Hi, I want us to add a small electric slider to the web shop: a slim linear axis with its own 20 W, 24 V servo motor, for people who build test rigs, feeders and small pick-and-place machines. Stroke is 400 mm. It has to carry 8 kg level at 400 mm/s and 0.3 g, push 33.3 N all day, and take 11.7 N m of roll, because customers hang grippers well out to one side (think 80 N at 146 mm). It should come back to the same spot within 0.05 mm. Figure on 6,000 a year.

They get bolted side by side, so no wider than 60 mm, no longer than 660 mm without the lead, and the tool face at most 55 mm above the mounting face. Keep it under 2.5 kg. It must fit our standard plates: M4 screws from below in pairs 42 mm apart, every 100 mm, with two 4 mm pins 300 mm apart; on top four M4 on 30 x 26 mm and two 4 mm pins on a 19 x 26 mm diagonal. It plugs into our existing controller with the 18-way connector. Use is dry and indoors, but dusty.

Everything goes out by courier, so cartons get dropped and sit in vans anywhere from -20 to 50 °C. Returns are usually a yanked lead or a dented top, and I'd like to fix those on the bench rather than scrap the unit. Making one should cost about 240 euros. We have our own milling, turning, grinding and assembly, and suppliers for forging, sheet metal, welding, moulding, investment and die casting, extrusion, stamping, springs, sintering, gear cutting, printing, heat treatment, plating and boards.

---

Two things pull against each other here: 11.7 N m of roll wants a wide guide, and 60 mm of width has to hold that guide, the drive and the walls.

**Force, speed and the drive**

A toothed belt is the cheap way to cover 400 mm. On a 16 mm pulley 33.3 N asks for 0.27 N m, and a 20 W motor of this size gives 0.064 N m, so it needs a reducer of more than 4:1. A screw does the reduction by itself. At 6 mm lead, 400 mm/s is 4,000 rpm, and 2π x 0.064 N m x 0.9 / 6 mm gives 60 N. At top speed 20 W leaves 0.048 N m, or 45 N. A 12 mm lead would give only 30 N, and a 3 mm lead would need 8,000 rpm.

For acceleration I count 8 kg of load, 0.2 kg of carriage and the turning parts. Screw and rotor have about 5 x 10⁻⁶ kg m², which feels like 5.5 kg at this lead. So 13.7 kg x 2.94 m/s² is 40 N, plus a few newtons of friction. The motor's short peak of 0.19 N m gives 180 N.

I buy a rolled 10 x 6 screw of grade C10 with its nut. A plain single nut may have 0.1 mm of play, twice what the brief allows, so this one's balls are picked to fit its screw, for at most 0.02 mm over the whole thread. That costs some drag and money. A ground screw would hold its lead better, but nobody asks for absolute accuracy and the price does not carry it. The bearings stand 498 mm apart. With a core near 8.5 mm, whirling (λ²√(E/ρ) d/4L²) starts at about 1,500 rpm if the far end hangs free, 4,200 if both ends are merely pinned, and 6,500 if the motor end is clamped. So the far end gets a bearing, and the motor end gets a pair of angular contact bearings, back to back.

**Where the width goes**

Two bought size 9 miniature guides are 20 mm wide each. With a 20 mm nut between them that is 60 mm, and no wall is left. One guide under the screw, on the same 10 mm floor, puts the axis at 10 + 13 + 12 = 35 mm and the tool face at 60 mm, which is too high.

So the base becomes the guide. It is an aluminium channel, 52 mm wide, with a hardened steel rail let into each inner wall. The carriage has matching rails, and 2.5 mm balls run between them on a span of 39 mm. The nut lies in the carriage between the two rows. The same 520 mm² section in steel would weigh 2.1 kg alone; in 6063 it is 0.73 kg.

Roll puts 11.7 N m / 39 mm = 300 N on a row, and half the payload adds 40 N. Twenty balls lie in the row, but the two end ones run in the tracks' fall-away, so 340 N / (18 x sin 45°) is 27 N a ball. I estimate 1.7 to 1.8 GPa in the Gothic arch, still to be tested. That leaves out the balls' 2 to 4 µm of preload, which has to be added. There is no adjusting screw: base and carriage are measured, and balls are picked in 1 µm steps for a slight preload.

The cold van decides how the base rails are held. Over 40 °C the aluminium moves about 0.24 mm against a 519 mm rail, which is hard on a glue line. The groove's edges are rolled over the rail's bevels instead, and the rail is 1 mm short. The carriage's rails are only 52 mm long, so those are bonded.

**Keeping dust out without getting longer**

Bellows that close to an eighth of their length would add nearly 60 mm at each end, and more than 700 mm is too long. A 0.1 mm stainless strip, 18 mm wide, costs no length. It lies on two magnet strips over a 12 mm slot, and the carriage's 10 mm neck runs in that slot. The strip rises 5 mm over the carriage between plastic guides, and ribs in the carriage cover press it down again. Those ribs slide on steel, so the cover is acetal.

**Motor and ends**

A boxed motor with coupling and thrust block would take some 110 mm behind the base. That just fits, but it brings a coupling, a second set of bearings and an alignment job. A motor beside the screw breaks the 60 mm. I put a frameless rotor straight on the shaft, and motor housing and rear cap together take 67 mm. The air gap is (19 - 18)/2 = 0.5 mm, so stator seat and thrust bearing seat are bored in one set-up. A small bearing behind the rotor floats against a wave washer, and the far bearing floats too, so the screw can grow.

An optical disc of 1,024 lines sits on the shaft's rear end; four counts a line make 1.5 µm of travel. The axis is level, so there is no brake.

The carriage has 4 mm of overtravel at each end and then meets a urethane buffer. An overrun at full speed brings 1.1 J. With the motor still pushing 180 N, a buffer of about 300 N/mm gives 3.4 mm and peaks near 1 kN. Everything else is still 5 mm apart at first touch, so 1.6 mm is left, if a press test confirms that rate.

**How it is made**

At 6,000 a year dies pay. Base, carriage and side covers are extruded and then machined. Motor housing, rear bearing holder and front bracket are die-cast in A380, with seats, joint faces and threads cut afterwards. Return caps, turn guides, strip guides and carriage cover are moulded in acetal, and the end covers in ABS. Bearing plate, strip and strip plates are stamped. Screw, motor kit, bearings, encoder disc and sensor, and connector are bought.

**Lead, assembly and service**

No wire moves with the carriage. The 8 mm lead leaves low through the rear cap, and a moulded grip with a flange inside the wall takes a pull before the plugs feel it. A spare loop in a housing pocket lets the cap hang aside while the plugs are reached.

Rails go in first and are ground in place. The carriage is filled with balls, gets the screw and nut, and is pushed into the base off a loading rail. The housing slides over the shaft, then spacer, rotor and lock nut. With the carriage at the motor end, the four nut screws are tightened along the open channel, so the bearings centre the nut. Rear holder, front bracket, encoder, rear cap, side covers, strip, carriage cover and front cover follow.

On the bench the carriage cover unclips, four screws free the strip, and two more open the rear cap. A dented side cover slides out sideways after two screws, with the carriage run aside to reach them.

**Check against the brief**

- Stroke 400 mm: met, with 4 mm spare at each end.
- Width, length, tool height: met, at 52, 598 and 50 mm against 60, 660 and 55 mm.
- Mass under 2.5 kg: about 2.0 kg by my tally; to be weighed.
- 24 V, 20 W: met by the motor's rating.
- 33.3 N continuous: met on paper, 45 N at top speed before friction; motor heat to be tested.
- 8 kg at 0.3 g: met on paper, about 44 N against a 180 N peak.
- 400 mm/s: 4,000 rpm at this lead. Whether the motor reaches it under load on 24 V is to be tested, and so is whirl, since the real limit lies between 4,200 and 6,500 rpm.
- 11.7 N m of roll: 27 N a ball at steady speed, without preload. Speeding up adds 8 kg x 2.94 m/s² x 0.146 m = 3.4 N m of yaw. The worst ball's load is to be worked out with both; life to be tested.
- 0.05 mm repeatability: to be tested from both sides, over the whole stroke. The nut's 0.02 mm of play and one encoder count of 0.0015 mm leave 0.028 mm for scatter and heat. At the far end the screw grows about 0.005 mm for each degree it warms above the base, so 6 °C would use that up; its warming has to be worked out before release.
- Plates: met, M4 threads 42 mm apart every 100 mm below and on 30 x 26 mm on top, 4 mm pin holes 300 mm apart and on a 19 x 26 mm diagonal.
- Connector: 18 contacts as asked; fit and wiring to be tested on the controller.
- Dust: the strip keeps dust off, not liquid; to be tested.
- Van temperatures: the rails have 1 mm of room for 0.24 mm; bonds to be tested.
- Carton drop and yanked lead: to be tested. The carriage is free to run in the box, and the buffers catch it.
- Bench repair: met for strip and covers. A new lead has to come with a rear cap already on it, because the connector does not pass the cap's hole.
- 240 euros: not costed; parts and labour at 6,000 a year have to be added up first. The rolled screw, the inset rails, the missing coupling and the cast ends serve it.

The weak spots come from my own trades, and stay open. The front bracket hangs on two M3 screws 8.5 mm up, while the buffer pushes at 25 mm. If it pries about its lower edge, an overrun puts about 1.9 kN on each, so I test that joint first. If the screws' clamping force doesn't cover it, they must become M4. An overrun with 8 kg hung 146 mm out stops at about (1,000 - 180) N / 13.7 kg = 60 m/s², which twists the guide with some 70 N m and may mark its tracks. If the end balls' load works out too high, it takes a longer, softer buffer, or the buyer's leave for a lower speed with such loads. The thrust pair stays tight only to about 170 N, just under the stall force, so its preload must rise from 60 N to at least 70 N, since the wave washer adds 16 N to that force. The carriage cover clears the strip's screw heads by 0.3 mm, from which the tolerances are still to be taken. The ABS covers take only 0.08 N m on their screws.

design.py (build123d, millimetres) builds the pieces and their assembly, and ends with product, the parts list, where each made piece names the folder of its shop programs. Its other words: bodies: what moves as one, the first standing still; joins: how the copies of a body hold; joints: a tree, each at 0 in the pose drawn; stops: copies that meet at the end of a range; couples: gears, screws, belts and cables; cables: drawn only; order: each copy with the way it comes from, and how far; show: about six seconds of the product at work; stands: false if it is held, hung or bolted down; mounted: what a wall, door or bench holds; bends: pressed aside as the other moves; carries: the load of its use; yearly: how many are made in a year; spec: the ratings, loads, sizes and flows of such a product; drives: what moves each axis; tools: tool points with their payload; unit: two parts of one bought reducer or screw. Part 1 of 2:

FILE: design.py
"""Ball-screw slider, 52 wide, 400 stroke, with a 20 W servo motor on the screw's own shaft.

x runs from the motor to the far end; x = 0 is the base's motor end and z = 0 its underside."""

import functools
import math

from build123d import *


# Axis
STROKE, OVERTRAVEL, LEAD = 400, 4, 6  # overtravel and lead
AXIS_Z = 25  # height of the screw
BASE_L, BASE_W, BASE_H = 520, 52, 20.5
CARRIAGE_X = (BASE_L + STROKE) / 2 + OVERTRAVEL
TRAVEL = STROKE + 2 * OVERTRAVEL

# Metric threads: pitch and clearance hole
PITCH = {2: 0.4, 2.5: 0.45, 3: 0.5, 4: 0.7}
CLEAR = {2: 2.2, 2.5: 2.7, 3: 3.4}

# Guide: two ball circuits between inset steel rails
BALL_D, SPAN, TRACK_Z = 2.5, 39, 15.5
RAIL_T, RAIL_W, RAIL_GAP = 2.4, 5, 0.8  # a push fit in their grooves
ARCH_R, CONTACT_ANGLE = 1.35, 45  # Gothic arch without play; the balls' gauge is picked for 2 to 4 um of preload
ENTRY_L, ENTRY_DEPTH = 2.5, 0.3  # each track falls away at its ends, so that the balls run into their load
RAIL_BEVEL, FURROW_W, FURROW_AT = 0.7, 0.6, 0.45  # two furrows roll the base's metal over each rail's bevels
GLUE_W, GLUE_T = 3, 0.15  # bed of toughened epoxy behind a carriage rail, which bears on the lands beside it
RELIEF_W, RELIEF_DEPTH = 1, 1.9  # groove for grease and the retainer, from the ball's centre
TURN_R, RETURN_D = 2.5, 2.8
ROW_BALLS, ROW_L, TURN_ANGLES = 20, 49.2, (28, 152, 90)
TRACK_Y = SPAN / 2
TURN_Y, RETURN_Y = TRACK_Y - TURN_R, TRACK_Y - 2 * TURN_R
RAIL_BACK = RAIL_GAP / 2 + RAIL_T
ARCH_SHIFT = (ARCH_R - BALL_D / 2) * math.sin(math.radians(CONTACT_ANGLE))

# Base
FLOOR_Z, CHANNEL_Y, CORNER_SLOPE = 10, 20.2, 2
BASE_RAIL_L = BASE_L - 1  # room for the base to shrink in the cold
LEDGE_Y, LEDGE_H, BASE_EDGE_R = 23.7, 0.8, 0.8  # the ledge locates the side cover
FOOT_Y, FOOT_H = 15.5, 0.5
VOIDS, VOID_Z, VOID_H = ((-13, 5), (0, 10), (13, 5)), 5.25, 5  # middle and width
HOUSING_SCREWS, BRACKET_SCREWS, END_SCREW_DEPTH = ((-19, 7), (19, 7)), ((-20.5, 8.5), (20.5, 8.5)), 9.5  # M3
DOWELS, DOWEL_D, DOWEL_L, DOWEL_DEPTH = ((-7.75, 5.25), (7.75, 5.25)), 3, 8, 5  # they locate motor housing and front bracket
DOWEL_PRESS, DOWEL_PLAY, DOWEL_SLOT = 0.02, 0.03, 0.5  # tight in the base; a hole and a slot in each casting
MOUNT_Y, MOUNT_PITCH, MOUNT_PAIRS, MOUNT_DEPTH = 21, 100, 5, 7  # M4 from below
LOCATE_D, LOCATE_PITCH, LOCATE_DEPTH = 4, 300, 5  # 4 H7
MOUNTS = [(BASE_L / 2 + (k - (MOUNT_PAIRS - 1) / 2) * MOUNT_PITCH, s * MOUNT_Y) for k in range(MOUNT_PAIRS) for s in (-1, 1)]
LOCATORS = [(BASE_L / 2 + s * LOCATE_PITCH / 2, MOUNT_Y) for s in (-1, 1)]

# Side covers and dust strip
TOP_Z, COVER_WALL, COVER_R = 40, 1.5, 2  # wall
COVER_FOOT_Y, COVER_BELLY, COVER_TOP_Y = 25.4, (25.3, 29), 23.8
SLOT_Y, LIP_Z, LIP_Y = 6, 37.8, 17.5
COVER_GAP = 0.4  # at each end
COVER_SCREW_X, COVER_SCREW_Y = 15, 13
TRUSS_D, TRUSS_H, TRUSS_L = 6.9, 1.9, 6  # M3 truss head, JIS B 1111
END_NOTCH_L, END_NOTCH_Y, END_NOTCH_R = 9.5, 9.2, 1.5  # round the strip's pads
EAR_NOTCH_L, EAR_NOTCH_Z = 14, 27
STRIP_W, STRIP_T = 18, 0.1  # thickness
HUMP_RISE, HUMP_R, HUMP_ANGLE = 5, 30, 20  # the strip's way over the carriage
MAGNET_W, MAGNET_T, MAGNET_L = 3, 1, 500
CLAMP_L, CLAMP_T, CLAMP_R, CLAMP_X, CLAMP_SCREW_Y = 8.5, 1.2, 1, 4.5, 4.5
CLAMP_SCREW_DEPTH, STRIP_SET = 4.5, 2  # slots at the far end set the strip's slack
SLIM_D, SLIM_H, SLIM_L = 6, 0.8, 5  # M3 slim head: the carriage cover passes over it

# Carriage
CARRIAGE_L, CARRIAGE_Y, CARRIAGE_FOOT_Z, CARRIAGE_BEVEL = 52, 18.8, 10.8, 1.4
SHOULDER_Z, CROWN_Y, CROWN_Z, SHELF_Z = 26.5, 13, 32.5, 37.3
NECK_Y, WING_Z, BRIDGE_Z = 5, 41, 44.5
CATCH_Z, CATCH_DEPTH = 42.1, 0.6  # ledge for the cover's hooks
TOOL_Z, PAD_Y, PAD_W, PAD_X, PAD_L = 50, 13, 6.6, 11.5, 16
TOOL_SCREW_X, TOOL_DOWEL_X, TOOL_DOWEL_D, TOOL_DOWEL_DEPTH = 15, 9.5, 4, 6  # four M4 on 30 x 26, two 4 H7
SEAT_L = 2.5  # the cover stands on these steps beyond the pads
PADS_END_X, WING_Y = PAD_X + PAD_L / 2, PAD_Y + PAD_W / 2
NECK_X = PADS_END_X + SEAT_L
SCREW_WAY_D = 12
TOOL_SCREWS = [(a * TOOL_SCREW_X, b * PAD_Y) for a in (-1, 1) for b in (-1, 1)]
TOOL_DOWELS = [(s * TOOL_DOWEL_X, s * PAD_Y) for s in (-1, 1)]

# Return caps, turn guides, retainers and strip guides
CAP_T, CAP_FLANGE_T, CAP_IN_Y, CAP_OUT_Y = 5.3, 3, 12.3, 19.5
CAP_FOOT_Z, CAP_BULGE_Z, CAP_TOP_Z = 11.2, 18.6, 26.6
CAP_SCREW, CAP_SCREW_DEPTH = (16, 21), 6  # M2
CAP_PEGS, CAP_PEG_D, CAP_PEG_L = ((RETURN_Y, 12.4), (15.5, 24.6)), 1.5, 1.5  # one below the turn and one above it
RETURN_MOUTH = 0.2  # chamfer on both sides of the joint between return bore and cap
SCOOP_R, SCOOP_TIP = 1, 2.2
SPOOL_R, SPOOL_H = 1.6, 4.4
WIRE_D, HOOK_R, HOOK_W, HOOK_L, HOOK_HOLE_D = 0.4, 1, 7, 1.2, 0.6  # each hook's leg springs over the end of its cap
WIRE_Y = TRACK_Y + BALL_D / 2 + WIRE_D / 2 + 0.1
STUD_Y, STUD_D, STUD_H, STUD_GAP = 18.4, 1.6, 1.8, WIRE_D + 0.1  # two studs on each cap hold the wire's leg level with the balls
RAMP_L, RAMP_W, RAMP_GAP, RAMP_WALL, RAMP_SCREW_Z, RAMP_SCREW_DEPTH = 10, 9.8, 4.6, 2.5, 40.8, 4.5  # M2

# Carriage cover
HOOD_L, HOOD_END_LEAN, HOOD_WALL, HOOD_R = 94, 2, 1.4, 1.8  # wall
HOOD_FOOT, HOOD_EAVE, HOOD_RIDGE = (22.6, 40.6), (21.6, 48.1), (8, 49.5)
HOOD_STEP, HOOD_STEP_Y = 0.4, 19  # the middle band stands proud of the shoulders
HOOD_ARCH_Y, HOOD_ARCH_Z = 17, 42.4  # passes over the screws of side covers and strip
WINDOW_PLAY = 0.3
SNAP_W, SNAP_T, SNAP_BARB, SNAP_PLAY, SNAP_RAMP = 5, 1, 0.5, 0.1, 40  # the ramp lets go under a hand's pull
BARB_Z = CATCH_Z - (SNAP_BARB + SNAP_PLAY) * math.tan(math.radians(SNAP_RAMP))
SEAT_RIB_X, WIPER_X, RIB_T = NECK_X - 0.8, 41.7, 1.1

# Ball screw 10 x 6 and its bearings (bore, outside, width)
SCREW_D, SHOULDER_X, THREAD_END_X, SCREW_TIP_X = 10, 7, 505, 512
NUT_D, NUT_L, FLANGE_W, FLANGE_T, FLANGE_R = 20, 23, 24, 5, 2
NUT_SEAT_D = NUT_D + 0.2  # the nut centres itself on the screw before it is tightened
NUT_SCREW_Y, NUT_SCREW_Z, NUT_GRIP, NUT_WELL_D = 9.3, 8.6, 25.5, 5.8  # M3 through the carriage, driven from the far end
NUT_SCREWS = [(a * NUT_SCREW_Y, AXIS_Z + b * NUT_SCREW_Z) for a, b in ((-1, -1), (1, 1), (-1, 1), (1, -1))]
THRUST, REAR, FRONT = (8, 19, 6), (5, 13, 4), (6, 15, 5)  # 719/8, 695 and 696
THRUST_RELIEF = (16.5, 0.5)  # the low shoulder of an angular contact bearing's outer ring
PAIR_X = SHOULDER_X - 2 * THRUST[2]
SPACER_D, SPACER_BORE, SPACER_L, SPACER_EDGE = 11, 8.03, 7.7, 0.3
PLATE_D, PLATE_BORE, PLATE_T, PLATE_PCD, PLATE_NIP, PLATE_SCREW_DEPTH = 32, 15.5, 2, 25, 0.3, 5.2  # the nip outlasts the rings' width tolerance
PLATE_SCREWS = [(PLATE_PCD / 2 * math.cos(math.radians(a)), PLATE_PCD / 2 * math.sin(math.radians(a))) for a in (45, 135, 225, 315)]
# An overrun with 8 kg at 400 mm/s (1.1 J) and the motor at stall squeezes a buffer of 300 N/mm by 3.4 mm; all else is 5 mm clear.
BUFFER_D, BUFFER_BORE, BUFFER_L, BUFFER_SEAT = 16, 12, 10, 4
BEAD_D, BEAD_L, GROOVE_D, GROOVE_W = 17, 1.3, 17.2, 1.5  # the buffer's bead and its groove

# Motor
STATOR_D, STATOR_BORE, STACK_L, STATOR_X, SLOTS = 38, 19, 16, -13.7, 12
KEY_D, KEY_L, KEY_X, KEY_REACH, KEYWAY = 2, 6, -17, 0.8, (2.1, 1)  # a pin in the housing's floor clocks the stator
COIL_D, COIL_BORE, COIL_L = 33.5, 22, 4
ROTOR_D, ROTOR_L, POLES = 18, 18, 8
ROTOR_X = PAIR_X - SPACER_L
LOCK_X = ROTOR_X - ROTOR_L
LOCK_THREAD_X, COLLAR_D, REAR_X = -38.2, 6.5, -39
MOTOR_SOCKET, MOTOR_SOCKET_SIZE, PHASE_PITCH = (-46.8, 6, 10.75), (4.4, 8, 7.5), 2
MOTOR_PLUG_SIZE, MOTOR_PLUG_OUT, PLUG_GRIP = (3.2, 9, 6.3), 4, 0.04

# Castings
STOCK = 0.4  # left on faces that are machined
OUTER_DRAFT, NOSE_DRAFT, CORE_DRAFT, PIN_DRAFT, CAST_R = 0.8, 1.2, 1.6, 2.8, 1

# Motor housing
HOUSING_L, MOTOR_FOOT_Z, MOTOR_TOP_Z, MOTOR_TOP_Y, MOTOR_R = 42, 0.3, 48, 21.7, 2
SLOPE_L, SLOPE_FOOT_Z, SLOPE_R = 14, 40.5, 1.2
SLOPE_WALL_Z = 41.3  # inside of the slope at the bore's floor
STATOR_SEAT_D, SPOT_D, LIP_D = 38.04, 32.5, 13
POCKET, POCKET_R, POCKET_FLOOR_X = ((23.5, 2.8), (23.2, 18), (8, 2.8)), 2.4, -5
CORNER_CORE, CORNER_CORE_D, CORNER_CORE_L = (16.3, 42.6), 6, 35
NOSE_L, NOSE_D, SLAB_Y, SLAB_Z, BOSS_D, BOSS_L = 19, 24, 16.8, 32, 6, 3.5
JOINT_Y, JOINT_Z = (19, 23.8), (2.6, 11, 19.5)  # the U that meets the base's end
PAD_END_X, STRIP_PAD_Y, PAD_CORNER_R = 8.7, 8.3, 1.5

# Rear bearing holder and encoder
HOLDER_D, HOLDER_T, SPIGOT_L, SPIGOT_BORE, HOLDER_HUB_D, HOLDER_LIP_D, HOLDER_LIP_T = 41, 2, 2.5, 33.4, 18, 9, 1.5
HOLDER_SCREWS, HOLDER_EAR_D, HOLDER_SCREW_DEPTH = ((-8, 4.8), (-18, 37.3), (18, 37.3)), 5, 7  # M2.5
CAP_POSTS, CAP_POST_D, POST_SCREW_DEPTH = ((-16.5, 20), (16.5, 20)), 6.2, 5.5  # M2.5
BOARD_POSTS, BOARD_POST_D, BOARD_SCREW_DEPTH = ((-9.5, 39.5), (15, 28)), 4.6, 4.1  # M2
WAVE_D, WAVE_BORE, WAVE_T, WAVE_H, WAVE_PRESS = 12.6, 10, 0.2, 0.8, 0.2
BOARD_X, BOARD_T, BOARD_W, BOARD_LOW, BOARD_HIGH, BOARD_NOTCH_R = -48, 1.6, 38, -1, 18.5, 4
SENSOR_SIZE, SENSOR_AT, SENSOR_SLOT = (11, 10.5, 9), (0, 11.75), (4.5, 1.9)
SOCKET_SIZE, SOCKET_AT, PLUG_SIZE, PLUG_SEAT = (2.9, 14, 4.25), (15.5, 10), (1.9, 12.6, 5), 1.25
HUB_X, HUB_L, HUB_D, HUB_BORE, HUB_SPIGOT_D, HUB_SPIGOT_L, HUB_SCREW_AT = -52.5, 7.5, 10, 4, 8, 2.2, 4.9
HUB_PLAY, HUB_EDGE, DISC_D, DISC_T = 0.02, 0.3, 20, 0.7  # the hub turns on a round journal until it is phased and locked
HOLDER_BACK_X = -HOUSING_L - HOLDER_T
WAVE_X = REAR_X - REAR[2] - WAVE_H

# Rear cap
REAR_END_X, REAR_SEAM, REAR_DRAFT, REAR_WALL, REAR_R = -67, 0.3, 1.5, 1.7, 1.2  # wall
STEP_X, STEP_Z = -52, 12  # the step's far side
WELL_D, WELL_DEPTH, WELL_FLOOR, WELL_BOSS_D, PILOT_L = 5.6, 2, 1.5, 8.4, 1.2
REAR_NIP = 0.2  # the posts end short, so that the screws draw the cap's rim onto the housing
WELL_SEAT_X = REAR_END_X + WELL_DEPTH + WELL_FLOOR
POST_TOP_X = WELL_SEAT_X + REAR_NIP
CABLE_D, CABLE_AT = 8, (-18, 7)
GRIP_D, GRIP_FLANGE_D, GRIP_FLATS, GRIP_FLANGE_T, GRIP_BARB_L = 9.2, 11.4, 9.4, 2, 1.2

# Front bracket and cover
FRONT_L, FRONT_WALL, FRONT_R, FRONT_DRAFT = 11, 1.7, 5, 1.5  # wall
BRACKET_T, BRACKET_TUBE_D, BRACKET_TUBE_L, BRACKET_SEAT_X, BRACKET_LIP_D = 5, 22, 24, 503, 12
FRONT_SCREWS, FRONT_BOSS_D = ((-16, 25), (16, 25)), 6  # M2.5
FRONT_BOSS_X = BASE_L + FRONT_L - WELL_DEPTH - WELL_FLOOR
EAR_Y, EAR_PLAY = (19, 25.4), 0.4  # inner face

PLUG_AT, PLUG_ANGLE = (164, -58), 19
BLOCK_L, BLOCK_W, BLOCK_H, BLOCK_R = 30, 30, 31, 2
LUG_L, LUG_W, DOME_R, DOME_H = 24, 6, 22, 3
BOOT_L, BOOT_W, BOOT_H, BOOT_Z, COLLAR_L, BOOT_END_D = 27, 24, 20, 15, 9, 12
BOOT_KNEE = (17, 19, 16)  # from the block, width and height where the taper steepens
BOOT_RIBS, BOOT_RIB_PITCH, BOOT_GROOVE = 3, 2.6, 0.8
PINS, PIN_PITCH, PIN_D, MOUTH_DEPTH = (6, 3), 3.7, 1, 9

UP = (Align.CENTER, Align.CENTER, Align.MIN)
DOWN = (Align.CENTER, Align.CENTER, Align.MAX)
TO_FRONT, TO_REAR = Rot(0, 90, 0), Rot(0, -90, 0)  # a round piece's z along +x or -x


def tan(degrees):
    return math.tan(math.radians(degrees))


def facing(way, x, spots=((0, AXIS_Z),)):
    """Places on the cross-section at x, with their z pointing to the front (1) or the rear (-1)."""
    return [Pos(x, y, z) * (TO_FRONT if way > 0 else TO_REAR) for y, z in spots]


def both_sides(half):
    """A whole outline from its half on +y."""
    return [*half, *[(-y, z) for y, z in reversed(half)]]


def core_depth(size, depth):
    """How deep the tap drill goes under a thread of that depth."""
    return depth + 1.6 * PITCH[size]


def bore(places, d, depth):
    with Locations(*places):
        Cylinder(d / 2, depth, align=DOWN, mode=Mode.SUBTRACT)


def tapped(places, size, depth):
    bore(places, size, depth)
    bore(places, size - PITCH[size], core_depth(size, depth))


def lead_in(places, d, width=0.3):
    with Locations(*places):
        Cone(d / 2, d / 2 + width, width, align=DOWN, mode=Mode.SUBTRACT)


def boss(places, d, height, draft, mode=Mode.ADD):
    """A round boss, or a cored hole, that narrows along z."""
    with Locations(*places):
        Cone(d / 2, d / 2 - height * tan(draft), height, align=UP, mode=mode)


def near(shapes, spots, reach=0.05):
    """The corners of a sketch that lie at these spots, on either side."""
    return [v for v in shapes if any(math.hypot(abs(v.X) - a, v.Y - b) < reach for a, b in spots)]


# ---------------------------------------------------------------- base and guide


def base_section(stock=0):
    """The base's section before the rails go in; with stock, as it leaves the die."""
    side, groove = BASE_W / 2, TRACK_Y + RAIL_BACK - stock
    low, high = TRACK_Z - RAIL_W / 2 + stock, TRACK_Z + RAIL_W / 2 - stock
    half = [(FOOT_Y - FOOT_H, FOOT_H), (FOOT_Y + stock, -stock), (side - FOOT_H - stock, -stock), (side, FOOT_H), (side, BASE_H),
            (LEDGE_Y, BASE_H), (LEDGE_Y, BASE_H + LEDGE_H), (CHANNEL_Y, BASE_H + LEDGE_H), (CHANNEL_Y, high), (groove, high),
            (groove, low), (CHANNEL_Y, low), (CHANNEL_Y, FLOOR_Z + CORNER_SLOPE), (CHANNEL_Y - CORNER_SLOPE, FLOOR_Z)]
    with BuildSketch(Plane.YZ) as section:
        Polygon(*both_sides(half), align=None)
        fillet(near(section.vertices(), [(side, BASE_H)]), BASE_EDGE_R)
        for y, width in VOIDS:
            with Locations((y, VOID_Z)):
                RectangleRounded(width, VOID_H, 1.2, mode=Mode.SUBTRACT)
    return section.sketch


def base_blank():
    """The base as machined, its grooves still open."""
    with BuildPart() as base:
        extrude(base_section(), amount=BASE_L, dir=(1, 0, 0))
        for way, x, screws in ((-1, 0, HOUSING_SCREWS), (1, BASE_L, BRACKET_SCREWS)):
            tapped(facing(way, x, screws), 3, END_SCREW_DEPTH)
            bore(facing(way, x, DOWELS), DOWEL_D - DOWEL_PRESS, DOWEL_DEPTH)
        tapped([Pos(x, y) * Rot(180, 0, 0) for x, y in MOUNTS], 4, MOUNT_DEPTH)
        locators = [Pos(x, y) * Rot(180, 0, 0) for x, y in LOCATORS]
        bore(locators, LOCATE_D, LOCATE_DEPTH)
        bore(locators, LOCATE_D - 0.2, LOCATE_DEPTH + 1)
        lead_in(locators, LOCATE_D)
    return base.part


def make_base():
    """With both edges of each groove rolled over the rail. A lip takes the metal of the furrow beside it."""
    lip = RAIL_BEVEL - (CHANNEL_Y - TRACK_Y - RAIL_GAP / 2)
    with BuildPart() as base:
        add(base_blank())
        for side in (-1, 1):
            for up in (-1, 1):
                wall, edge = side * CHANNEL_Y, TRACK_Z + up * RAIL_W / 2
                furrow = edge + up * FURROW_AT
                with BuildSketch(Plane.YZ):
                    Polygon((wall, edge), (wall + side * lip, edge), (wall, edge - up * lip), align=None)
                extrude(amount=BASE_L, dir=(1, 0, 0))
                with BuildSketch(Plane.YZ):
                    Polygon((wall, furrow - FURROW_W / 2), (wall + side * lip**2 / FURROW_W, furrow), (wall, furrow + FURROW_W / 2), align=None)
                extrude(amount=BASE_L, dir=(1, 0, 0), mode=Mode.SUBTRACT)
    return base.part


def rail(length, bevel=0):
    """A rail along x, its track facing +z; the balls' centres lie on the x axis."""
    with BuildSketch(Plane.YZ) as track:
        with Locations((ARCH_SHIFT, ARCH_SHIFT)):
            Circle(ARCH_R)
        with Locations((-ARCH_SHIFT, ARCH_SHIFT)):
            Circle(ARCH_R, mode=Mode.INTERSECT)
        Rectangle(RELIEF_W, 2 * RELIEF_DEPTH)
    with BuildPart() as bar:
        with Locations((0, 0, -RAIL_GAP / 2)):
            Box(length, RAIL_W, RAIL_T, align=DOWN)
        if bevel:
            chamfer(bar.edges().filter_by(Axis.X).group_by(Axis.Z)[-1], bevel)
        extrude(track.sketch, amount=length, both=True, mode=Mode.SUBTRACT)
        for way in (-1, 1):
            with Locations(Plane((way * length / 2, 0, -ENTRY_DEPTH), x_dir=(0, 1, 0), z_dir=(-way * ENTRY_L, 0, ENTRY_DEPTH))):
                Cylinder(BALL_D / 2, 4 * ENTRY_L, mode=Mode.SUBTRACT)
    return bar.part


def make_base_rail():
    return rail(BASE_RAIL_L, RAIL_BEVEL)


def make_carriage_rail():
    return rail(CARRIAGE_L)


def make_ball():
    with BuildPart() as ball:
        Sphere(BALL_D / 2)
    return ball.part


def carriage_section(stock=0):
    """The carriage's section; with stock, as it leaves the die."""
    groove, top = TRACK_Y - RAIL_BACK + stock, TOOL_Z + stock
    low, high = TRACK_Z - RAIL_W / 2 + stock, TRACK_Z + RAIL_W / 2 - stock
    half = [(CARRIAGE_Y - CARRIAGE_BEVEL, CARRIAGE_FOOT_Z), (CARRIAGE_Y, CARRIAGE_FOOT_Z + CARRIAGE_BEVEL), (CARRIAGE_Y, low), (groove, low),
            (groove, high), (CARRIAGE_Y, high), (CARRIAGE_Y, SHOULDER_Z), (CROWN_Y, CROWN_Z), (CROWN_Y, SHELF_Z), (NECK_Y, SHELF_Z),
            (NECK_Y, WING_Z), (WING_Y - CATCH_DEPTH, WING_Z), (WING_Y - CATCH_DEPTH, CATCH_Z), (WING_Y, CATCH_Z), (WING_Y, top),
            (WING_Y - PAD_W, top), (WING_Y - PAD_W, BRIDGE_Z)]
    with BuildSketch(Plane.YZ) as section:
        Polygon(*both_sides(half), align=None)
        fillet(near(section.vertices(), [(CARRIAGE_Y, SHOULDER_Z), (CROWN_Y, CROWN_Z), (CROWN_Y, SHELF_Z)]), 1.5)
        fillet(near(section.vertices(), [(NECK_Y, WING_Z), (WING_Y - PAD_W, BRIDGE_Z)]), 0.5)
        with Locations((0, AXIS_Z)):
            Circle(SCREW_WAY_D / 2, mode=Mode.SUBTRACT)
    return section.sketch


def mirrored(spot):
    return [spot, (-spot[0], spot[1])]


def make_carriage():
    end = CARRIAGE_L / 2
    with BuildPart() as carriage:
        extrude(carriage_section(), amount=end, both=True)
        with Locations(*[(0, y, z) for y, z in mirrored((TRACK_Y - RAIL_BACK, TRACK_Z))]):  # glue beds
            Box(CARRIAGE_L, 2 * GLUE_T, GLUE_W, mode=Mode.SUBTRACT)
        with Locations((end, 0, SHELF_Z), (-end, 0, SHELF_Z)):  # shelves for the strip guides
            Box(2 * (end - NECK_X), BASE_W, TOOL_Z, align=UP, mode=Mode.SUBTRACT)
        with Locations((0, 0, BRIDGE_Z)):  # gap between the pads
            Box(2 * PAD_X - PAD_L, BASE_W, TOOL_Z, align=UP, mode=Mode.SUBTRACT)
        with Locations((NECK_X, 0, BRIDGE_Z), (-NECK_X, 0, BRIDGE_Z)):  # seats of the cover
            Box(2 * SEAT_L, BASE_W, TOOL_Z, align=UP, mode=Mode.SUBTRACT)
        bore([Pos(x, y, TOOL_Z) for x, y in TOOL_SCREWS], 4, TOOL_Z - WING_Z + 1)
        dowels = [Pos(x, y, TOOL_Z) for x, y in TOOL_DOWELS]
        bore(dowels, TOOL_DOWEL_D, TOOL_DOWEL_DEPTH)
        bore(dowels, TOOL_DOWEL_D - 0.2, TOOL_DOWEL_DEPTH + 0.6)
        lead_in(dowels, TOOL_DOWEL_D)
        bore(facing(-1, -end), NUT_SEAT_D, NUT_L + 1)
        lead_in(facing(-1, -end), NUT_SEAT_D)
        bore(facing(-1, -end, NUT_SCREWS), CLEAR[3], NUT_GRIP)
        bore(facing(1, end, NUT_SCREWS), NUT_WELL_D, CARRIAGE_L - NUT_GRIP)
        bore(facing(1, end, mirrored((RETURN_Y, TRACK_Z))), RETURN_D, CARRIAGE_L)
        for way in (-1, 1):
            tapped(facing(way, way * end, mirrored(CAP_SCREW)), 2, CAP_SCREW_DEPTH)
            lead_in(facing(way, way * end, mirrored((RETURN_Y, TRACK_Z))), RETURN_D, RETURN_MOUTH)
            for peg in CAP_PEGS:
                bore(facing(way, way * end, mirrored(peg)), CAP_PEG_D + 0.1, CAP_PEG_L + 0.5)
            tapped(facing(way, way * NECK_X, [(0, RAMP_SCREW_Z)]), 2, RAMP_SCREW_DEPTH)
    return carriage.part


def return_cap():
    """The cap for the +y circuit at the carriage's +x end, which it meets at x = 0."""
    bevel = CAP_OUT_Y - CARRIAGE_Y + CARRIAGE_BEVEL - (CAP_FOOT_Z - CARRIAGE_FOOT_Z)
    foot = [(CAP_IN_Y, CAP_FOOT_Z), (CAP_OUT_Y - bevel, CAP_FOOT_Z), (CAP_OUT_Y, CAP_FOOT_Z + bevel)]
    with BuildPart() as cap:
        for top, thick in ((CAP_TOP_Z, CAP_FLANGE_T), (CAP_BULGE_Z, CAP_T)):
            with BuildSketch(Plane.YZ):
                Polygon(*foot, (CAP_OUT_Y, top), (CAP_IN_Y, top), align=None)
            extrude(amount=thick, taper=1)
        boss(facing(1, SCOOP_TIP, [(TRACK_Y, TRACK_Z)]), 2 * SCOOP_R, CAP_T - SCOOP_TIP, 1)  # lifts the balls out of the base's track
        boss(facing(1, CAP_T, [(STUD_Y, TRACK_Z + s * (STUD_GAP + STUD_D) / 2) for s in (-1, 1)]), STUD_D, STUD_H, 1)
        chamfer(cap.edges().group_by(Axis.X)[-1], 0.3)
        with BuildSketch(Plane.YZ):  # the turn
            with Locations((TURN_Y, TRACK_Z)):
                SlotCenterToCenter(2 * TURN_R, RETURN_D)
                Rectangle(2 * TURN_R + RETURN_D, RETURN_D, align=(Align.MIN, Align.CENTER), mode=Mode.INTERSECT)
        revolve(axis=Axis((0, TURN_Y, 0), (0, 0, 1)), mode=Mode.SUBTRACT)
        with Locations((0, TURN_Y, TRACK_Z)):  # seat of the turn guide
            Cylinder(SPOOL_R + 0.03, SPOOL_H + 0.06, mode=Mode.SUBTRACT)
        with Locations((0, CAP_OUT_Y, TRACK_Z)):  # blunts the mouth
            Box(2 * SCOOP_TIP, 1.2, RETURN_D - 0.4, mode=Mode.SUBTRACT)
        lead_in(facing(-1, 0, [(RETURN_Y, TRACK_Z)]), RETURN_D - 2 * RETURN_MOUTH, 2 * RETURN_MOUTH)
        with Locations(*facing(-1, 0, CAP_PEGS)):
            Cylinder(CAP_PEG_D / 2, CAP_PEG_L, align=UP)
        chamfer(cap.edges().group_by(Axis.X)[0], 0.3)
        bore(facing(1, CAP_FLANGE_T, [CAP_SCREW]), CLEAR[2], CAP_FLANGE_T)
        bore(facing(1, CAP_T, [(WIRE_Y - HOOK_W - (HOOK_HOLE_D - WIRE_D) / 2, TRACK_Z)]), HOOK_HOLE_D, HOOK_L + 0.05)
    return cap.part


def make_return_cap_left():
    return return_cap()


def make_return_cap_right():
    with BuildPart() as cap:
        add(mirror(return_cap(), Plane.XZ, mode=Mode.PRIVATE))
    return cap.part


def make_turn_guide():
    """Half a spool: the inner wall of a turn."""
    with BuildPart() as guide:
        with BuildSketch(Plane.XZ):
            Rectangle(SPOOL_R, SPOOL_H, align=(Align.MIN, Align.CENTER))
            with Locations((TURN_R, 0)):
                Circle(RETURN_D / 2, mode=Mode.SUBTRACT)
        revolve(axis=Axis.Z)
        split(bisect_by=Plane.YZ)
    return guide.part


def make_ball_retainer():
    """A wire outside the loaded row, hooked into both caps."""
    end = CARRIAGE_L / 2 + CAP_T
    with BuildPart() as retainer:
        with BuildLine() as path:
            FilletPolyline(*both_sides([(HOOK_L - end, -HOOK_W), (-end - HOOK_R, -HOOK_W), (-end - HOOK_R, 0)]), radius=HOOK_R)
        with BuildSketch(Plane((HOOK_L - end, -HOOK_W, 0), z_dir=(-1, 0, 0))):
            Circle(WIRE_D / 2)
        sweep(path=path.wire())
    return retainer.part


# ---------------------------------------------------------------- covers and strip


def side_cover_section():
    """The section of the cover on +y."""
    foot, belly, eave = (COVER_FOOT_Y, BASE_H), COVER_BELLY, (COVER_TOP_Y, TOP_Z)
    inner_eave, seat = (COVER_TOP_Y - COVER_WALL + 0.3, TOP_Z - COVER_WALL), SLOT_Y + MAGNET_W
    with BuildSketch(Plane.YZ) as section:
        with BuildLine():
            ThreePointArc(foot, belly, eave)
            Polyline(eave, (seat, TOP_Z), (seat, TOP_Z - MAGNET_T), (SLOT_Y, TOP_Z - MAGNET_T), (SLOT_Y, LIP_Z), (LIP_Y, LIP_Z),
                     (LIP_Y + 1, inner_eave[1]), inner_eave)
            ThreePointArc(inner_eave, (belly[0] - COVER_WALL, belly[1]), (foot[0] - COVER_WALL, BASE_H))
            Line((foot[0] - COVER_WALL, BASE_H), foot)
        make_face()
        fillet(near(section.vertices(), [eave]), COVER_R)
        fillet(near(section.vertices(), [inner_eave]), 0.8)
        fillet(near(section.vertices(), [foot]), 0.4)
    return section.sketch


def side_cover():
    with BuildPart() as cover:
        extrude(side_cover_section().moved(Pos(COVER_GAP, 0, 0)), amount=BASE_L - 2 * COVER_GAP, dir=(1, 0, 0))
        with BuildSketch(Plane.XY.offset(TOP_Z)):
            with Locations((0, 0), (BASE_L, 0)):
                RectangleRounded(2 * END_NOTCH_L, 2 * END_NOTCH_Y, END_NOTCH_R)
        extrude(amount=LIP_Z - TOP_Z, mode=Mode.SUBTRACT)
        with Locations((BASE_L, 0, EAR_NOTCH_Z)):  # notch for the front bracket's ear
            Box(2 * EAR_NOTCH_L, BASE_W, EAR_NOTCH_Z, align=DOWN, mode=Mode.SUBTRACT)
        bore([Pos(x, COVER_SCREW_Y, TOP_Z) for x in (COVER_SCREW_X, BASE_L - COVER_SCREW_X)], CLEAR[3], TOP_Z - LIP_Z)
    return cover.part


def make_side_cover_left():
    return side_cover()


def make_side_cover_right():
    with BuildPart() as cover:
        add(mirror(side_cover(), Plane.XZ, mode=Mode.PRIVATE))
    return cover.part


def make_magnet_strip():
    with BuildPart() as magnet:
        Box(MAGNET_L, MAGNET_W, MAGNET_T)
    return magnet.part


HUMP_ARC_X = HUMP_R * math.sin(math.radians(HUMP_ANGLE))
HUMP_ARC_Z = HUMP_R * (1 - math.cos(math.radians(HUMP_ANGLE)))
HUMP_RUN = 2 * HUMP_ARC_X + (HUMP_RISE - 2 * HUMP_ARC_Z) / tan(HUMP_ANGLE)
HUMP_Z = TOP_Z + STRIP_T / 2 + HUMP_RISE


def descent(x, way, lift):
    """Lines of the strip's way down from the hump's edge at x, lifted off its middle plane."""
    sin, cos = math.sin(math.radians(HUMP_ANGLE)), math.cos(math.radians(HUMP_ANGLE))
    top, foot = (x, HUMP_Z + lift), (x + way * HUMP_RUN, HUMP_Z - HUMP_RISE + lift)
    upper = (x + way * (HUMP_ARC_X + lift * sin), HUMP_Z - HUMP_ARC_Z + lift * cos)
    lower = (x + way * (HUMP_RUN - HUMP_ARC_X + lift * sin), HUMP_Z - HUMP_RISE + HUMP_ARC_Z + lift * cos)
    TangentArc(top, upper, tangent=(way, 0))
    Line(upper, lower)
    TangentArc(foot, lower, tangent=(-way, 0))
    return top, foot


STRIP_END = CLAMP_X - CLAMP_L / 2
CLAMP_SCREWS = [(x, s * CLAMP_SCREW_Y) for x in (CLAMP_X, BASE_L - CLAMP_X) for s in (-1, 1)]


def make_dust_strip():
    """As it lies: the carriage lifts it off the magnets, and the hump travels with the carriage."""
    with BuildPart() as strip:
        with BuildSketch(Plane.XZ):
            with BuildLine():
                for lift in (-STRIP_T / 2, STRIP_T / 2):
                    tops = []
                    for way, end in ((-1, STRIP_END), (1, BASE_L - STRIP_END)):
                        top, foot = descent(CARRIAGE_X + way * NECK_X, way, lift)
                        Line(foot, (end, foot[1]))
                        tops.append(top)
                    Line(*tops)
                for end in (STRIP_END, BASE_L - STRIP_END):
                    Line((end, TOP_Z), (end, TOP_Z + STRIP_T))
            make_face()
        extrude(amount=STRIP_W / 2, both=True)
        with BuildSketch(Plane.XY.offset(TOP_Z)):
            with Locations(*CLAMP_SCREWS[:2]):
                Circle(CLEAR[3] / 2)
            with Locations(*CLAMP_SCREWS[2:]):
                SlotCenterToCenter(STRIP_SET, CLEAR[3])
        extrude(amount=STRIP_T, mode=Mode.SUBTRACT)
    return strip.part


def make_strip_plate():
    with BuildPart() as plate:
        with BuildSketch():
            RectangleRounded(CLAMP_L, STRIP_W, CLAMP_R)
            with Locations((0, -CLAMP_SCREW_Y), (0, CLAMP_SCREW_Y)):
                Circle(CLEAR[3] / 2, mode=Mode.SUBTRACT)
        extrude(amount=CLAMP_T)
    return plate.part


def make_strip_guide():
    """Two runners that lift the strip; x = 0 is the end of the carriage's neck."""
    with BuildPart() as guide:
        with BuildSketch(Plane.YZ):
            with Locations((0, SHELF_Z)):
                Rectangle(RAMP_W, 2 * (HUMP_Z - SHELF_Z), align=(Align.CENTER, Align.MIN))
        extrude(amount=RAMP_L, taper=0.6)
        with BuildSketch(Plane.XZ):
            with BuildLine():
                top, foot = descent(0, 1, -STRIP_T / 2 - 0.03)
                Polyline(foot, (foot[0], 0), (0, 0), top)
            make_face()
        extrude(amount=RAMP_W, both=True, mode=Mode.INTERSECT)
        with BuildSketch(Plane.YZ.offset(RAMP_WALL)):
            with Locations((0, RAMP_SCREW_Z)):
                Rectangle(RAMP_GAP, 2 * (HUMP_Z - SHELF_Z))
        extrude(amount=RAMP_L, taper=-0.6, mode=Mode.SUBTRACT)
        bore(facing(1, RAMP_WALL, [(0, RAMP_SCREW_Z)]), CLEAR[2], RAMP_WALL)
    return guide.part


def hood_body(wall):
    """The carriage cover's outside, or with a wall its inside."""
    (foot_y, foot_z), (eave_y, eave_z), (ridge_y, ridge_z) = HOOD_FOOT, HOOD_EAVE, HOOD_RIDGE
    end = HOOD_L / 2 - wall
    with BuildPart() as body:
        with BuildSketch(Plane.YZ):
            Polygon(*both_sides([(foot_y - wall, foot_z), (eave_y - 0.9 * wall, eave_z - 0.9 * wall), (ridge_y, ridge_z - (wall + HOOD_STEP if wall else 0))]), align=None)
        extrude(amount=end, both=True)
        with BuildSketch(Plane.XZ):
            Polygon(*both_sides([(end, foot_z), (end - HOOD_END_LEAN, ridge_z)]), align=None)
        extrude(amount=foot_y, both=True, mode=Mode.INTERSECT)
        creases = [e for e in body.edges() if e.center().Z > foot_z + 0.1 and (abs(e.center().Y) > ridge_y + 1 or abs(e.center().X) > 1)]
        fillet(creases, 0.5 if wall else HOOD_R)
    return body.part


PADS = [(a * PAD_X, b * PAD_Y) for a in (-1, 1) for b in (-1, 1)]


def make_carriage_cover():
    foot_z, hook_y = HOOD_FOOT[1], WING_Y + WINDOW_PLAY
    ribs = [(a * SEAT_RIB_X, b * PAD_Y, BRIDGE_Z, PAD_W - 1) for a in (-1, 1) for b in (-1, 1)]  # they stand on the wings
    ribs += [(a * WIPER_X, 0, foot_z, STRIP_W - 1) for a in (-1, 1)]  # they turn the strip down to its magnets
    with BuildPart() as inside:
        for x, y, z, width in ribs:
            with BuildSketch(Plane.XY.offset(z)):
                with Locations((x, y)):
                    Rectangle(RIB_T, width)
            extrude(amount=HOOD_RIDGE[1] - z, taper=-0.6)
        for x, y in PADS:  # a hook under each window
            side = math.copysign(1, y)
            barb, face = WING_Y - SNAP_BARB, WING_Y + SNAP_PLAY
            hook = [(face, foot_z), (face + SNAP_T, foot_z), (hook_y + SNAP_T, HOOD_RIDGE[1]), (hook_y, HOOD_RIDGE[1]),
                    (face, CATCH_Z), (barb, BARB_Z), (barb, BARB_Z - 0.2)]
            with BuildSketch(Plane.YZ.offset(x)):
                Polygon(*[(side * u, v) for u, v in hook][::int(side)], align=None)
            extrude(amount=SNAP_W / 2, both=True)
        with BuildSketch(Plane.YZ):  # all end within the top's wall
            Polygon(*both_sides([(HOOD_EAVE[0], TOP_Z), (HOOD_EAVE[0], HOOD_EAVE[1] - HOOD_WALL / 2), (HOOD_RIDGE[0], HOOD_RIDGE[1] - HOOD_WALL / 2)]), align=None)
        extrude(amount=HOOD_L / 2, both=True, mode=Mode.INTERSECT)
    with BuildPart() as cover:
        add(hood_body(0))
        add(hood_body(HOOD_WALL), mode=Mode.SUBTRACT)
        with BuildSketch(Plane.YZ):  # the shoulders step down from the middle band
            (eave_y, eave_z), (ridge_y, ridge_z) = HOOD_EAVE, HOOD_RIDGE
            out_z = eave_z + (ridge_z - eave_z) * (eave_y - HOOD_STEP_Y) / (eave_y - ridge_y)
            Polygon((ridge_y, ridge_z), (ridge_y + HOOD_STEP / 2, ridge_z - HOOD_STEP), (HOOD_STEP_Y, out_z), (HOOD_STEP_Y, TOOL_Z), (ridge_y, TOOL_Z), align=None)
            mirror(about=Plane.YZ)
        extrude(amount=HOOD_L, both=True, mode=Mode.SUBTRACT)
        with BuildSketch(Plane.YZ):
            Polygon(*both_sides([(HOOD_ARCH_Y + 1, foot_z), (HOOD_ARCH_Y, HOOD_ARCH_Z)]), align=None)
        extrude(amount=HOOD_L, both=True, mode=Mode.SUBTRACT)
        with Locations(*[(x, y, TOOL_Z) for x, y in PADS]):
            Box(PAD_L + 2 * WINDOW_PLAY, PAD_W + 2 * WINDOW_PLAY, TOOL_Z - BRIDGE_Z, align=DOWN, mode=Mode.SUBTRACT)
        add(inside.part)
    return cover.part


# ---------------------------------------------------------------- motor end


def motor_outline(x, inset=0):
    """The section of the motor end: arched sides that narrow toward the top."""
    foot, top = (BASE_W / 2 - inset, MOTOR_FOOT_Z + inset), (MOTOR_TOP_Y - 0.85 * inset, MOTOR_TOP_Z - inset)
    with BuildSketch(Plane.YZ.offset(x)) as outline:
        with BuildLine():
            for side in (-1, 1):
                TangentArc((side * foot[0], foot[1]), (side * top[0], top[1]), tangent=(0, 1))
            for y, z in (foot, top):
                Line((-y, z), (y, z))
        make_face()
        fillet(outline.vertices(), max(MOTOR_R - inset, 1))
    return outline.sketch


def nose_slab(x, way):
    """The slab that carries the side covers and the pad that carries the strip, as cast."""
    top = LIP_Z + STOCK + NOSE_L * tan(NOSE_DRAFT) / 2
    with BuildPart() as slab:
        for width, high, length in ((2 * SLAB_Y, top, NOSE_L), (2 * (STRIP_PAD_Y + STOCK), TOP_Z + STOCK, PAD_END_X + STOCK)):
            with BuildSketch(Plane.YZ.offset(x)) as section:
                with Locations((0, SLAB_Z)):
                    RectangleRounded(width, high - SLAB_Z, 1, align=(Align.CENTER, Align.MIN))
            extrude(section.sketch, amount=length, dir=(way, 0, 0), taper=NOSE_DRAFT)
    return slab.part


def joint_stock(x, way):
    """Stock on the U that meets the base's end."""
    (inner, outer), (low, floor, high) = JOINT_Y, JOINT_Z
    with BuildPart() as stock:
        with BuildSketch(Plane.YZ.offset(x)) as section:
            Polygon(*both_sides([(outer, low), (outer, high), (inner, high), (inner, floor)]), align=None)
            fillet(section.vertices(), 1.5)
        extrude(amount=STOCK, dir=(way, 0, 0), taper=10)
    return stock.part


def machine_nose_top(x, way):
    """Mills the seats of the side covers and the strip, and taps them."""
    with BuildSketch(Plane.XY.offset(LIP_Z)) as seat:
        with Locations((x + way * NOSE_L, 0)):
            Rectangle(2 * NOSE_L, BASE_W)
        with Locations((x, 0)):
            Rectangle(2 * PAD_END_X, 2 * STRIP_PAD_Y, mode=Mode.SUBTRACT)
        fillet([v for v in seat.vertices() if abs(v.X - x) < 0.01 and abs(v.Y) < SLAB_Y], PAD_CORNER_R)
    extrude(seat.sketch, amount=TOP_Z - LIP_Z + 1, dir=(0, 0, 1), mode=Mode.SUBTRACT)
    with Locations((x + way * NOSE_L, 0, TOP_Z)):
        Box(2 * NOSE_L, BASE_W, 1, align=UP, mode=Mode.SUBTRACT)
    bore([Pos(x + way * COVER_SCREW_X, s * COVER_SCREW_Y, LIP_Z) for s in (-1, 1)], 3, LIP_Z - SLAB_Z + 0.5)
    tapped([Pos(x + way * CLAMP_X, s * CLAMP_SCREW_Y, TOP_Z) for s in (-1, 1)], 3, CLAMP_SCREW_DEPTH)


def machine_buffer_seat(x, way):
    bore(facing(way, x), BUFFER_D, BUFFER_SEAT)
    bore(facing(way, x - way * (BUFFER_SEAT - GROOVE_W)), GROOVE_D, GROOVE_W)
    lead_in(facing(way, x), BUFFER_D)


def machine_dowel_seats(x, way, depth):
    """A hole and a slot in the joint face at x, which faces that way."""
    bore(facing(way, x, DOWELS[:1]), DOWEL_D + DOWEL_PLAY, depth)
    with BuildSketch(Plane.YZ.offset(x)) as slot:
        with Locations(DOWELS[1]):
            SlotCenterToCenter(DOWEL_SLOT, DOWEL_D + DOWEL_PLAY)
    extrude(slot.sketch, amount=depth, dir=(-way, 0, 0), mode=Mode.SUBTRACT)
    lead_in(facing(way, x, DOWELS), DOWEL_D + DOWEL_PLAY, 0.5)


@functools.cache
def housing_casting():
    """The motor housing as it leaves the die, which parts at its rear face."""
    back, floor, lip = -HOUSING_L - STOCK, PAIR_X - STOCK, SHOULDER_X - STOCK
    rise = (MOTOR_TOP_Z - SLOPE_FOOT_Z - (HOUSING_L - SLOPE_L) * tan(OUTER_DRAFT)) / SLOPE_L

    def under_slope(x, z):
        return Plane((x, 0, z), z_dir=(-rise, 0, -1))

    with BuildPart() as room:
        boss(facing(1, back), STATOR_D - STOCK, floor - back, CORE_DRAFT)
        fillet(room.edges().sort_by(Axis.X)[-1], CAST_R)
        boss(facing(1, back, mirrored(CORNER_CORE)), CORNER_CORE_D, CORNER_CORE_L, 1.8)
        split(bisect_by=under_slope(floor, SLOPE_WALL_Z))
    with BuildPart() as casting:
        extrude(motor_outline(back), amount=-back, dir=(1, 0, 0), taper=OUTER_DRAFT)
        split(bisect_by=under_slope(0, SLOPE_FOOT_Z))
        slope = casting.faces().filter_by(GeomType.PLANE).sort_by(lambda f: f.normal_at().X * f.normal_at().Z)[-1]
        fillet([e for e in slope.edges() if e.center().X < -0.1], SLOPE_R)
        boss(facing(1, 0), NOSE_D, NOSE_L, NOSE_DRAFT)
        boss(facing(1, 0, [(y, AXIS_Z + z) for y, z in PLATE_SCREWS]), BOSS_D, BOSS_L, PIN_DRAFT)
        add(nose_slab(0, 1))
        add(joint_stock(0, 1))
        add(room.part, mode=Mode.SUBTRACT)
        boss(facing(1, floor), THRUST[1] - STOCK, lip - floor, PIN_DRAFT, Mode.SUBTRACT)
        boss(facing(-1, NOSE_L), LIP_D + 2 * (NOSE_L - lip) * tan(PIN_DRAFT), NOSE_L - lip, PIN_DRAFT, Mode.SUBTRACT)
        for side in (-1, 1):  # cored corners; the lower ones take the screws to the base
            with BuildSketch(Plane.YZ.offset(back)) as pocket:
                Polygon(*[(side * y, z) for y, z in POCKET][::side], align=None)
                fillet(pocket.vertices(), POCKET_R)
            core = extrude(amount=POCKET_FLOOR_X - back, taper=CORE_DRAFT, mode=Mode.PRIVATE)
            add(core.fillet(0.6, core.faces().sort_by(Axis.X)[-1].edges()), mode=Mode.SUBTRACT)
    return casting.part


def make_motor_housing():
    floor = PAIR_X + PLATE_NIP
    with BuildPart() as housing:
        add(housing_casting())
        add(joint_stock(0, 1), mode=Mode.SUBTRACT)
        split(bisect_by=Plane.YZ.offset(-HOUSING_L))
        bore(facing(-1, -HOUSING_L), STATOR_SEAT_D, HOUSING_L + STATOR_X)
        lead_in(facing(-1, -HOUSING_L), STATOR_SEAT_D)
        bore(facing(-1, -HOUSING_L), SPOT_D, HOUSING_L + floor)
        bore(facing(-1, floor), THRUST[1], SHOULDER_X - floor)
        lead_in(facing(-1, floor), THRUST[1])
        tapped(facing(-1, floor, [(y, AXIS_Z + z) for y, z in PLATE_SCREWS]), 2.5, PLATE_SCREW_DEPTH)
        tapped(facing(-1, -HOUSING_L, HOLDER_SCREWS), 2.5, HOLDER_SCREW_DEPTH)
        machine_buffer_seat(NOSE_L, 1)
        bore(facing(1, 0, HOUSING_SCREWS), CLEAR[3], 1 - POCKET_FLOOR_X)
        machine_dowel_seats(0, 1, DOWEL_L - DOWEL_DEPTH + 0.5)
        bore(facing(1, 0, DOWELS), DOWEL_D - 0.2, DOWEL_L - DOWEL_DEPTH + 1.5)
        bore([Pos(KEY_X, 0, AXIS_Z)], KEY_D - DOWEL_PRESS, AXIS_Z)
        machine_nose_top(0, 1)
    return housing.part


def ring(outside, inside, length, edge=0):
    with BuildPart() as part:
        Cylinder(outside / 2, length, align=UP)
        Hole(inside / 2)
        if edge:
            chamfer(part.edges().filter_by(GeomType.CIRCLE), edge)
    return part.part


def make_bearing_plate():
    with BuildPart() as plate:
        with BuildSketch():
            Circle(PLATE_D / 2)
            Circle(PLATE_BORE / 2, mode=Mode.SUBTRACT)
            with Locations(*PLATE_SCREWS):
                Circle(CLEAR[2.5] / 2, mode=Mode.SUBTRACT)
        extrude(amount=PLATE_T)
    return plate.part


def make_rotor_spacer():
    return ring(SPACER_D, SPACER_BORE, SPACER_L, SPACER_EDGE)


def make_buffer():
    """The bead at z = 0 snaps into the groove of its seat."""
    draft, inner, outer = (BUFFER_L - BEAD_L) * tan(0.6), BUFFER_BORE / 2, BUFFER_D / 2
    with BuildPart() as buffer:
        with BuildSketch(Plane.XZ):
            Polygon((inner, 0), (outer - 0.2, 0), (BEAD_D / 2, BEAD_L - 0.3), (BEAD_D / 2, BEAD_L), (outer, BEAD_L),
                    (outer - draft, BUFFER_L), (inner - 1.2 * draft, BUFFER_L), align=None)
        revolve(axis=Axis.Z)
    return buffer.part

@functools.cache
def holder_casting():
    """The rear bearing holder as it leaves the die, which parts at the flange's seating face."""
    face, hub_back = -HOUSING_L + STOCK, WAVE_X - HOLDER_LIP_T
    socket_y, socket_z = MOTOR_SOCKET[1:]
    with BuildPart() as casting:
        boss(facing(-1, face), HOLDER_D, HOLDER_T + STOCK, PIN_DRAFT)
        boss(facing(-1, face, HOLDER_SCREWS), HOLDER_EAR_D, HOLDER_T + STOCK, PIN_DRAFT)
        boss(facing(1, face), STATOR_D + 2 * STOCK, SPIGOT_L - STOCK, PIN_DRAFT)
        boss(facing(-1, SPIGOT_L - HOUSING_L), SPIGOT_BORE, SPIGOT_L - STOCK, 6, Mode.SUBTRACT)
        boss(facing(1, face), HOLDER_HUB_D, REAR_X - face, PIN_DRAFT)
        boss(facing(-1, HOLDER_BACK_X), HOLDER_HUB_D, HOLDER_BACK_X - hub_back, 30)
        boss(facing(-1, HOLDER_BACK_X, CAP_POSTS), CAP_POST_D, HOLDER_BACK_X - POST_TOP_X, NOSE_DRAFT)
        boss(facing(-1, HOLDER_BACK_X, BOARD_POSTS), BOARD_POST_D, HOLDER_BACK_X - BOARD_X, PIN_DRAFT)
        boss(facing(-1, REAR_X), REAR[1] - STOCK, REAR_X - WAVE_X - STOCK, 4, Mode.SUBTRACT)
        boss(facing(-1, WAVE_X + STOCK), HOLDER_LIP_D, HOLDER_LIP_T + STOCK, 6, Mode.SUBTRACT)
        with BuildSketch(Plane.YZ.offset(face)) as notch:  # the motor's socket stands through it
            with Locations((socket_y, socket_z + MOTOR_SOCKET_SIZE[2] / 2 + 0.4)):
                RectangleRounded(MOTOR_SOCKET_SIZE[1] + 1, HOLDER_D / 2, 1, align=(Align.CENTER, Align.MAX))
        extrude(notch.sketch, amount=SPIGOT_L, both=True, mode=Mode.SUBTRACT)
    return casting.part


def make_bearing_holder():
    with BuildPart() as holder:
        add(holder_casting())
        with BuildSketch(Plane.YZ.offset(-HOUSING_L)):  # seating face and spigot
            with Locations((0, AXIS_Z)):
                Circle(HOLDER_D)
                Circle(STATOR_D / 2, mode=Mode.SUBTRACT)
        extrude(amount=SPIGOT_L, mode=Mode.SUBTRACT)
        bore(facing(1, REAR_X), REAR[1], REAR_X - WAVE_X)
        lead_in(facing(1, REAR_X), REAR[1])
        bore(facing(1, -HOUSING_L, HOLDER_SCREWS), CLEAR[2.5], HOLDER_T)
        tapped(facing(-1, POST_TOP_X, CAP_POSTS), 2.5, POST_SCREW_DEPTH)
        tapped(facing(-1, BOARD_X, BOARD_POSTS), 2, BOARD_SCREW_DEPTH)
    return holder.part


def make_encoder_hub():
    with BuildPart() as hub:
        Cylinder(HUB_SPIGOT_D / 2, HUB_SPIGOT_L, align=UP)
        with Locations((0, 0, HUB_SPIGOT_L)):
            Cylinder(HUB_D / 2, HUB_L - HUB_SPIGOT_L, align=UP)
        Hole((HUB_BORE + HUB_PLAY) / 2)
        rims = hub.edges().filter_by(GeomType.CIRCLE).group_by(Axis.Z)
        chamfer(rims[0] + rims[-1], HUB_EDGE)
        bore([Pos(HUB_D / 2, 0, HUB_SCREW_AT) * TO_FRONT], 2.5, HUB_D / 2)
    return hub.part


BOARD_HOLES = [(-y, z - AXIS_Z) for y, z in BOARD_POSTS]


def make_encoder_board():
    """The shaft passes at the origin; the parts face the rear."""
    with BuildPart() as board:
        with BuildSketch():
            with Locations((0, BOARD_LOW)):
                Rectangle(BOARD_W, BOARD_HIGH - BOARD_LOW, align=(Align.CENTER, Align.MIN))
            with Locations((0, BOARD_LOW)):
                Circle(BOARD_NOTCH_R - BOARD_LOW, mode=Mode.SUBTRACT)
            with Locations(*BOARD_HOLES):
                Circle(CLEAR[2] / 2, mode=Mode.SUBTRACT)
        extrude(amount=BOARD_T)
    return board.part


def rear_body(wall):
    """The rear cap's outside, or with a wall its inside. Its foot steps up, and the cable leaves under the step."""
    rim, end = -HOUSING_L - REAR_SEAM, REAR_END_X + wall
    step = (STEP_X + wall, STEP_Z + wall)
    with BuildPart() as body:
        extrude(motor_outline(rim, wall), amount=rim - end, dir=(-1, 0, 0), taper=REAR_DRAFT)
        with BuildSketch(Plane.XZ) as under:
            Polygon((step[0], -1), step, (end - 1, step[1] + (step[0] - end + 1) * tan(1)), (end - 1, -1), align=None)
            if wall:
                fillet(under.vertices().group_by(Axis.X)[-1].sort_by(Axis.Y)[-1], wall)
        extrude(amount=BASE_W, both=True, mode=Mode.SUBTRACT)
        fillet(body.faces().sort_by(Axis.X)[0].edges(), 0.5 if wall else REAR_R)
    return body.part


def screw_wells(way, end, spots):
    """Sunk seats for a cover's screws, in its end wall at x = end, which faces that way."""
    inner = end - way * (WELL_DEPTH + WELL_FLOOR)
    boss(facing(-way, end - way * WELL_FLOOR / 2, spots), WELL_BOSS_D, WELL_DEPTH + WELL_FLOOR / 2, 2)
    boss(facing(-way, end, spots), WELL_D, WELL_DEPTH, 2, Mode.SUBTRACT)
    bore(facing(-way, inner, spots), CLEAR[2.5], WELL_FLOOR)


def make_rear_cap():
    rim = -HOUSING_L - REAR_SEAM
    post_tip = CAP_POST_D - 2 * (HOLDER_BACK_X - POST_TOP_X) * tan(NOSE_DRAFT)
    with BuildPart() as cap:
        add(rear_body(0))
        add(rear_body(REAR_WALL), mode=Mode.SUBTRACT)
        extrude(motor_outline(rim, REAR_SEAM), amount=REAR_SEAM, dir=(1, 0, 0))  # this land shuts on the housing, inside the seam
        extrude(motor_outline(rim, REAR_WALL), amount=REAR_SEAM, dir=(1, 0, 0), mode=Mode.SUBTRACT)
        screw_wells(-1, REAR_END_X, CAP_POSTS)
        boss(facing(1, WELL_SEAT_X, CAP_POSTS), WELL_BOSS_D - 0.2, PILOT_L, 2)  # they pilot on the holder's posts
        boss(facing(-1, WELL_SEAT_X + PILOT_L, CAP_POSTS), post_tip + 0.5, PILOT_L, 8, Mode.SUBTRACT)
        bore(facing(-1, STEP_X, [CABLE_AT]), GRIP_D, REAR_WALL)
    return cap.part


# ---------------------------------------------------------------- far end


def front_outline(x, inset=0):
    """The section of the far end: that of the base with its side covers."""
    foot, waist, top = (BASE_W / 2 - inset, MOTOR_FOOT_Z + inset), (BASE_W / 2 - inset, BASE_H), (COVER_TOP_Y - 0.85 * inset, TOP_Z - inset)
    with BuildSketch(Plane.YZ.offset(x)) as outline:
        with BuildLine():
            for side in (-1, 1):
                Line((side * foot[0], foot[1]), (side * waist[0], waist[1]))
                TangentArc((side * waist[0], waist[1]), (side * top[0], top[1]), tangent=(0, 1))
            for y, z in (foot, top):
                Line((-y, z), (y, z))
        make_face()
        fillet(near(outline.vertices(), [foot, top]), max(FRONT_R - inset, 1))
    return outline.sketch


@functools.cache
def bracket_casting():
    """The front bracket as it leaves the die, which parts at the face toward the base."""
    back, tip, seat = BASE_L + BRACKET_T, BASE_L - BRACKET_TUBE_L, BRACKET_SEAT_X + STOCK
    ear_z = (BASE_H + LEDGE_H + EAR_PLAY, EAR_NOTCH_Z - EAR_PLAY)
    with BuildPart() as casting:
        extrude(front_outline(BASE_L, FRONT_WALL + 0.3), amount=BRACKET_T, dir=(1, 0, 0), taper=PIN_DRAFT)
        boss(facing(1, back, FRONT_SCREWS), FRONT_BOSS_D, FRONT_BOSS_X - back, PIN_DRAFT)
        boss(facing(-1, BASE_L), BRACKET_TUBE_D, BRACKET_TUBE_L, NOSE_DRAFT)
        add(nose_slab(BASE_L, -1))
        under = casting.edges().filter_by_position(Axis.Z, SLAB_Z, SLAB_Z + 0.5).filter_by_position(Axis.Y, -BRACKET_TUBE_D / 2, BRACKET_TUBE_D / 2)
        fillet([e for e in under if e.length > NOSE_L - 1 and abs(e.center().Y) > 1], CAST_R)  # where the slab meets the tube
        add(joint_stock(BASE_L, -1))
        with BuildSketch(Plane.YZ.offset(BASE_L)) as ears:  # they fill the side covers' notches
            with Locations(*mirrored((sum(EAR_Y) / 2, sum(ear_z) / 2))):
                RectangleRounded(EAR_Y[1] - EAR_Y[0], ear_z[1] - ear_z[0], 0.6)
        extrude(ears.sketch, amount=EAR_NOTCH_L - 2 * EAR_PLAY, dir=(-1, 0, 0), taper=1.3)
        boss(facing(-1, back), FRONT[1] - STOCK, back - seat, 2.1, Mode.SUBTRACT)
        boss(facing(1, tip), BRACKET_LIP_D + 2 * (seat - tip) * tan(3.6), seat - tip, 3.6, Mode.SUBTRACT)
    return casting.part


def make_front_bracket():
    back, tip = BASE_L + BRACKET_T, BASE_L - BRACKET_TUBE_L
    with BuildPart() as bracket:
        add(bracket_casting())
        add(joint_stock(BASE_L, -1), mode=Mode.SUBTRACT)
        bore(facing(1, back), FRONT[1], back - BRACKET_SEAT_X)
        lead_in(facing(1, back), FRONT[1])
        bore(facing(1, back, BRACKET_SCREWS), CLEAR[3], BRACKET_T)
        machine_dowel_seats(BASE_L, -1, BRACKET_T)
        bore(facing(1, FRONT_BOSS_X, FRONT_SCREWS), 2.5, FRONT_BOSS_X - BASE_L)
        machine_buffer_seat(tip, -1)
        machine_nose_top(BASE_L, -1)
    return bracket.part


def front_body(wall):
    with BuildPart() as body:
        extrude(front_outline(BASE_L, wall), amount=FRONT_L - wall, dir=(1, 0, 0), taper=FRONT_DRAFT)
        fillet(body.faces().sort_by(Axis.X)[-1].edges(), FRONT_R - 0.5 - wall)
    return body.part
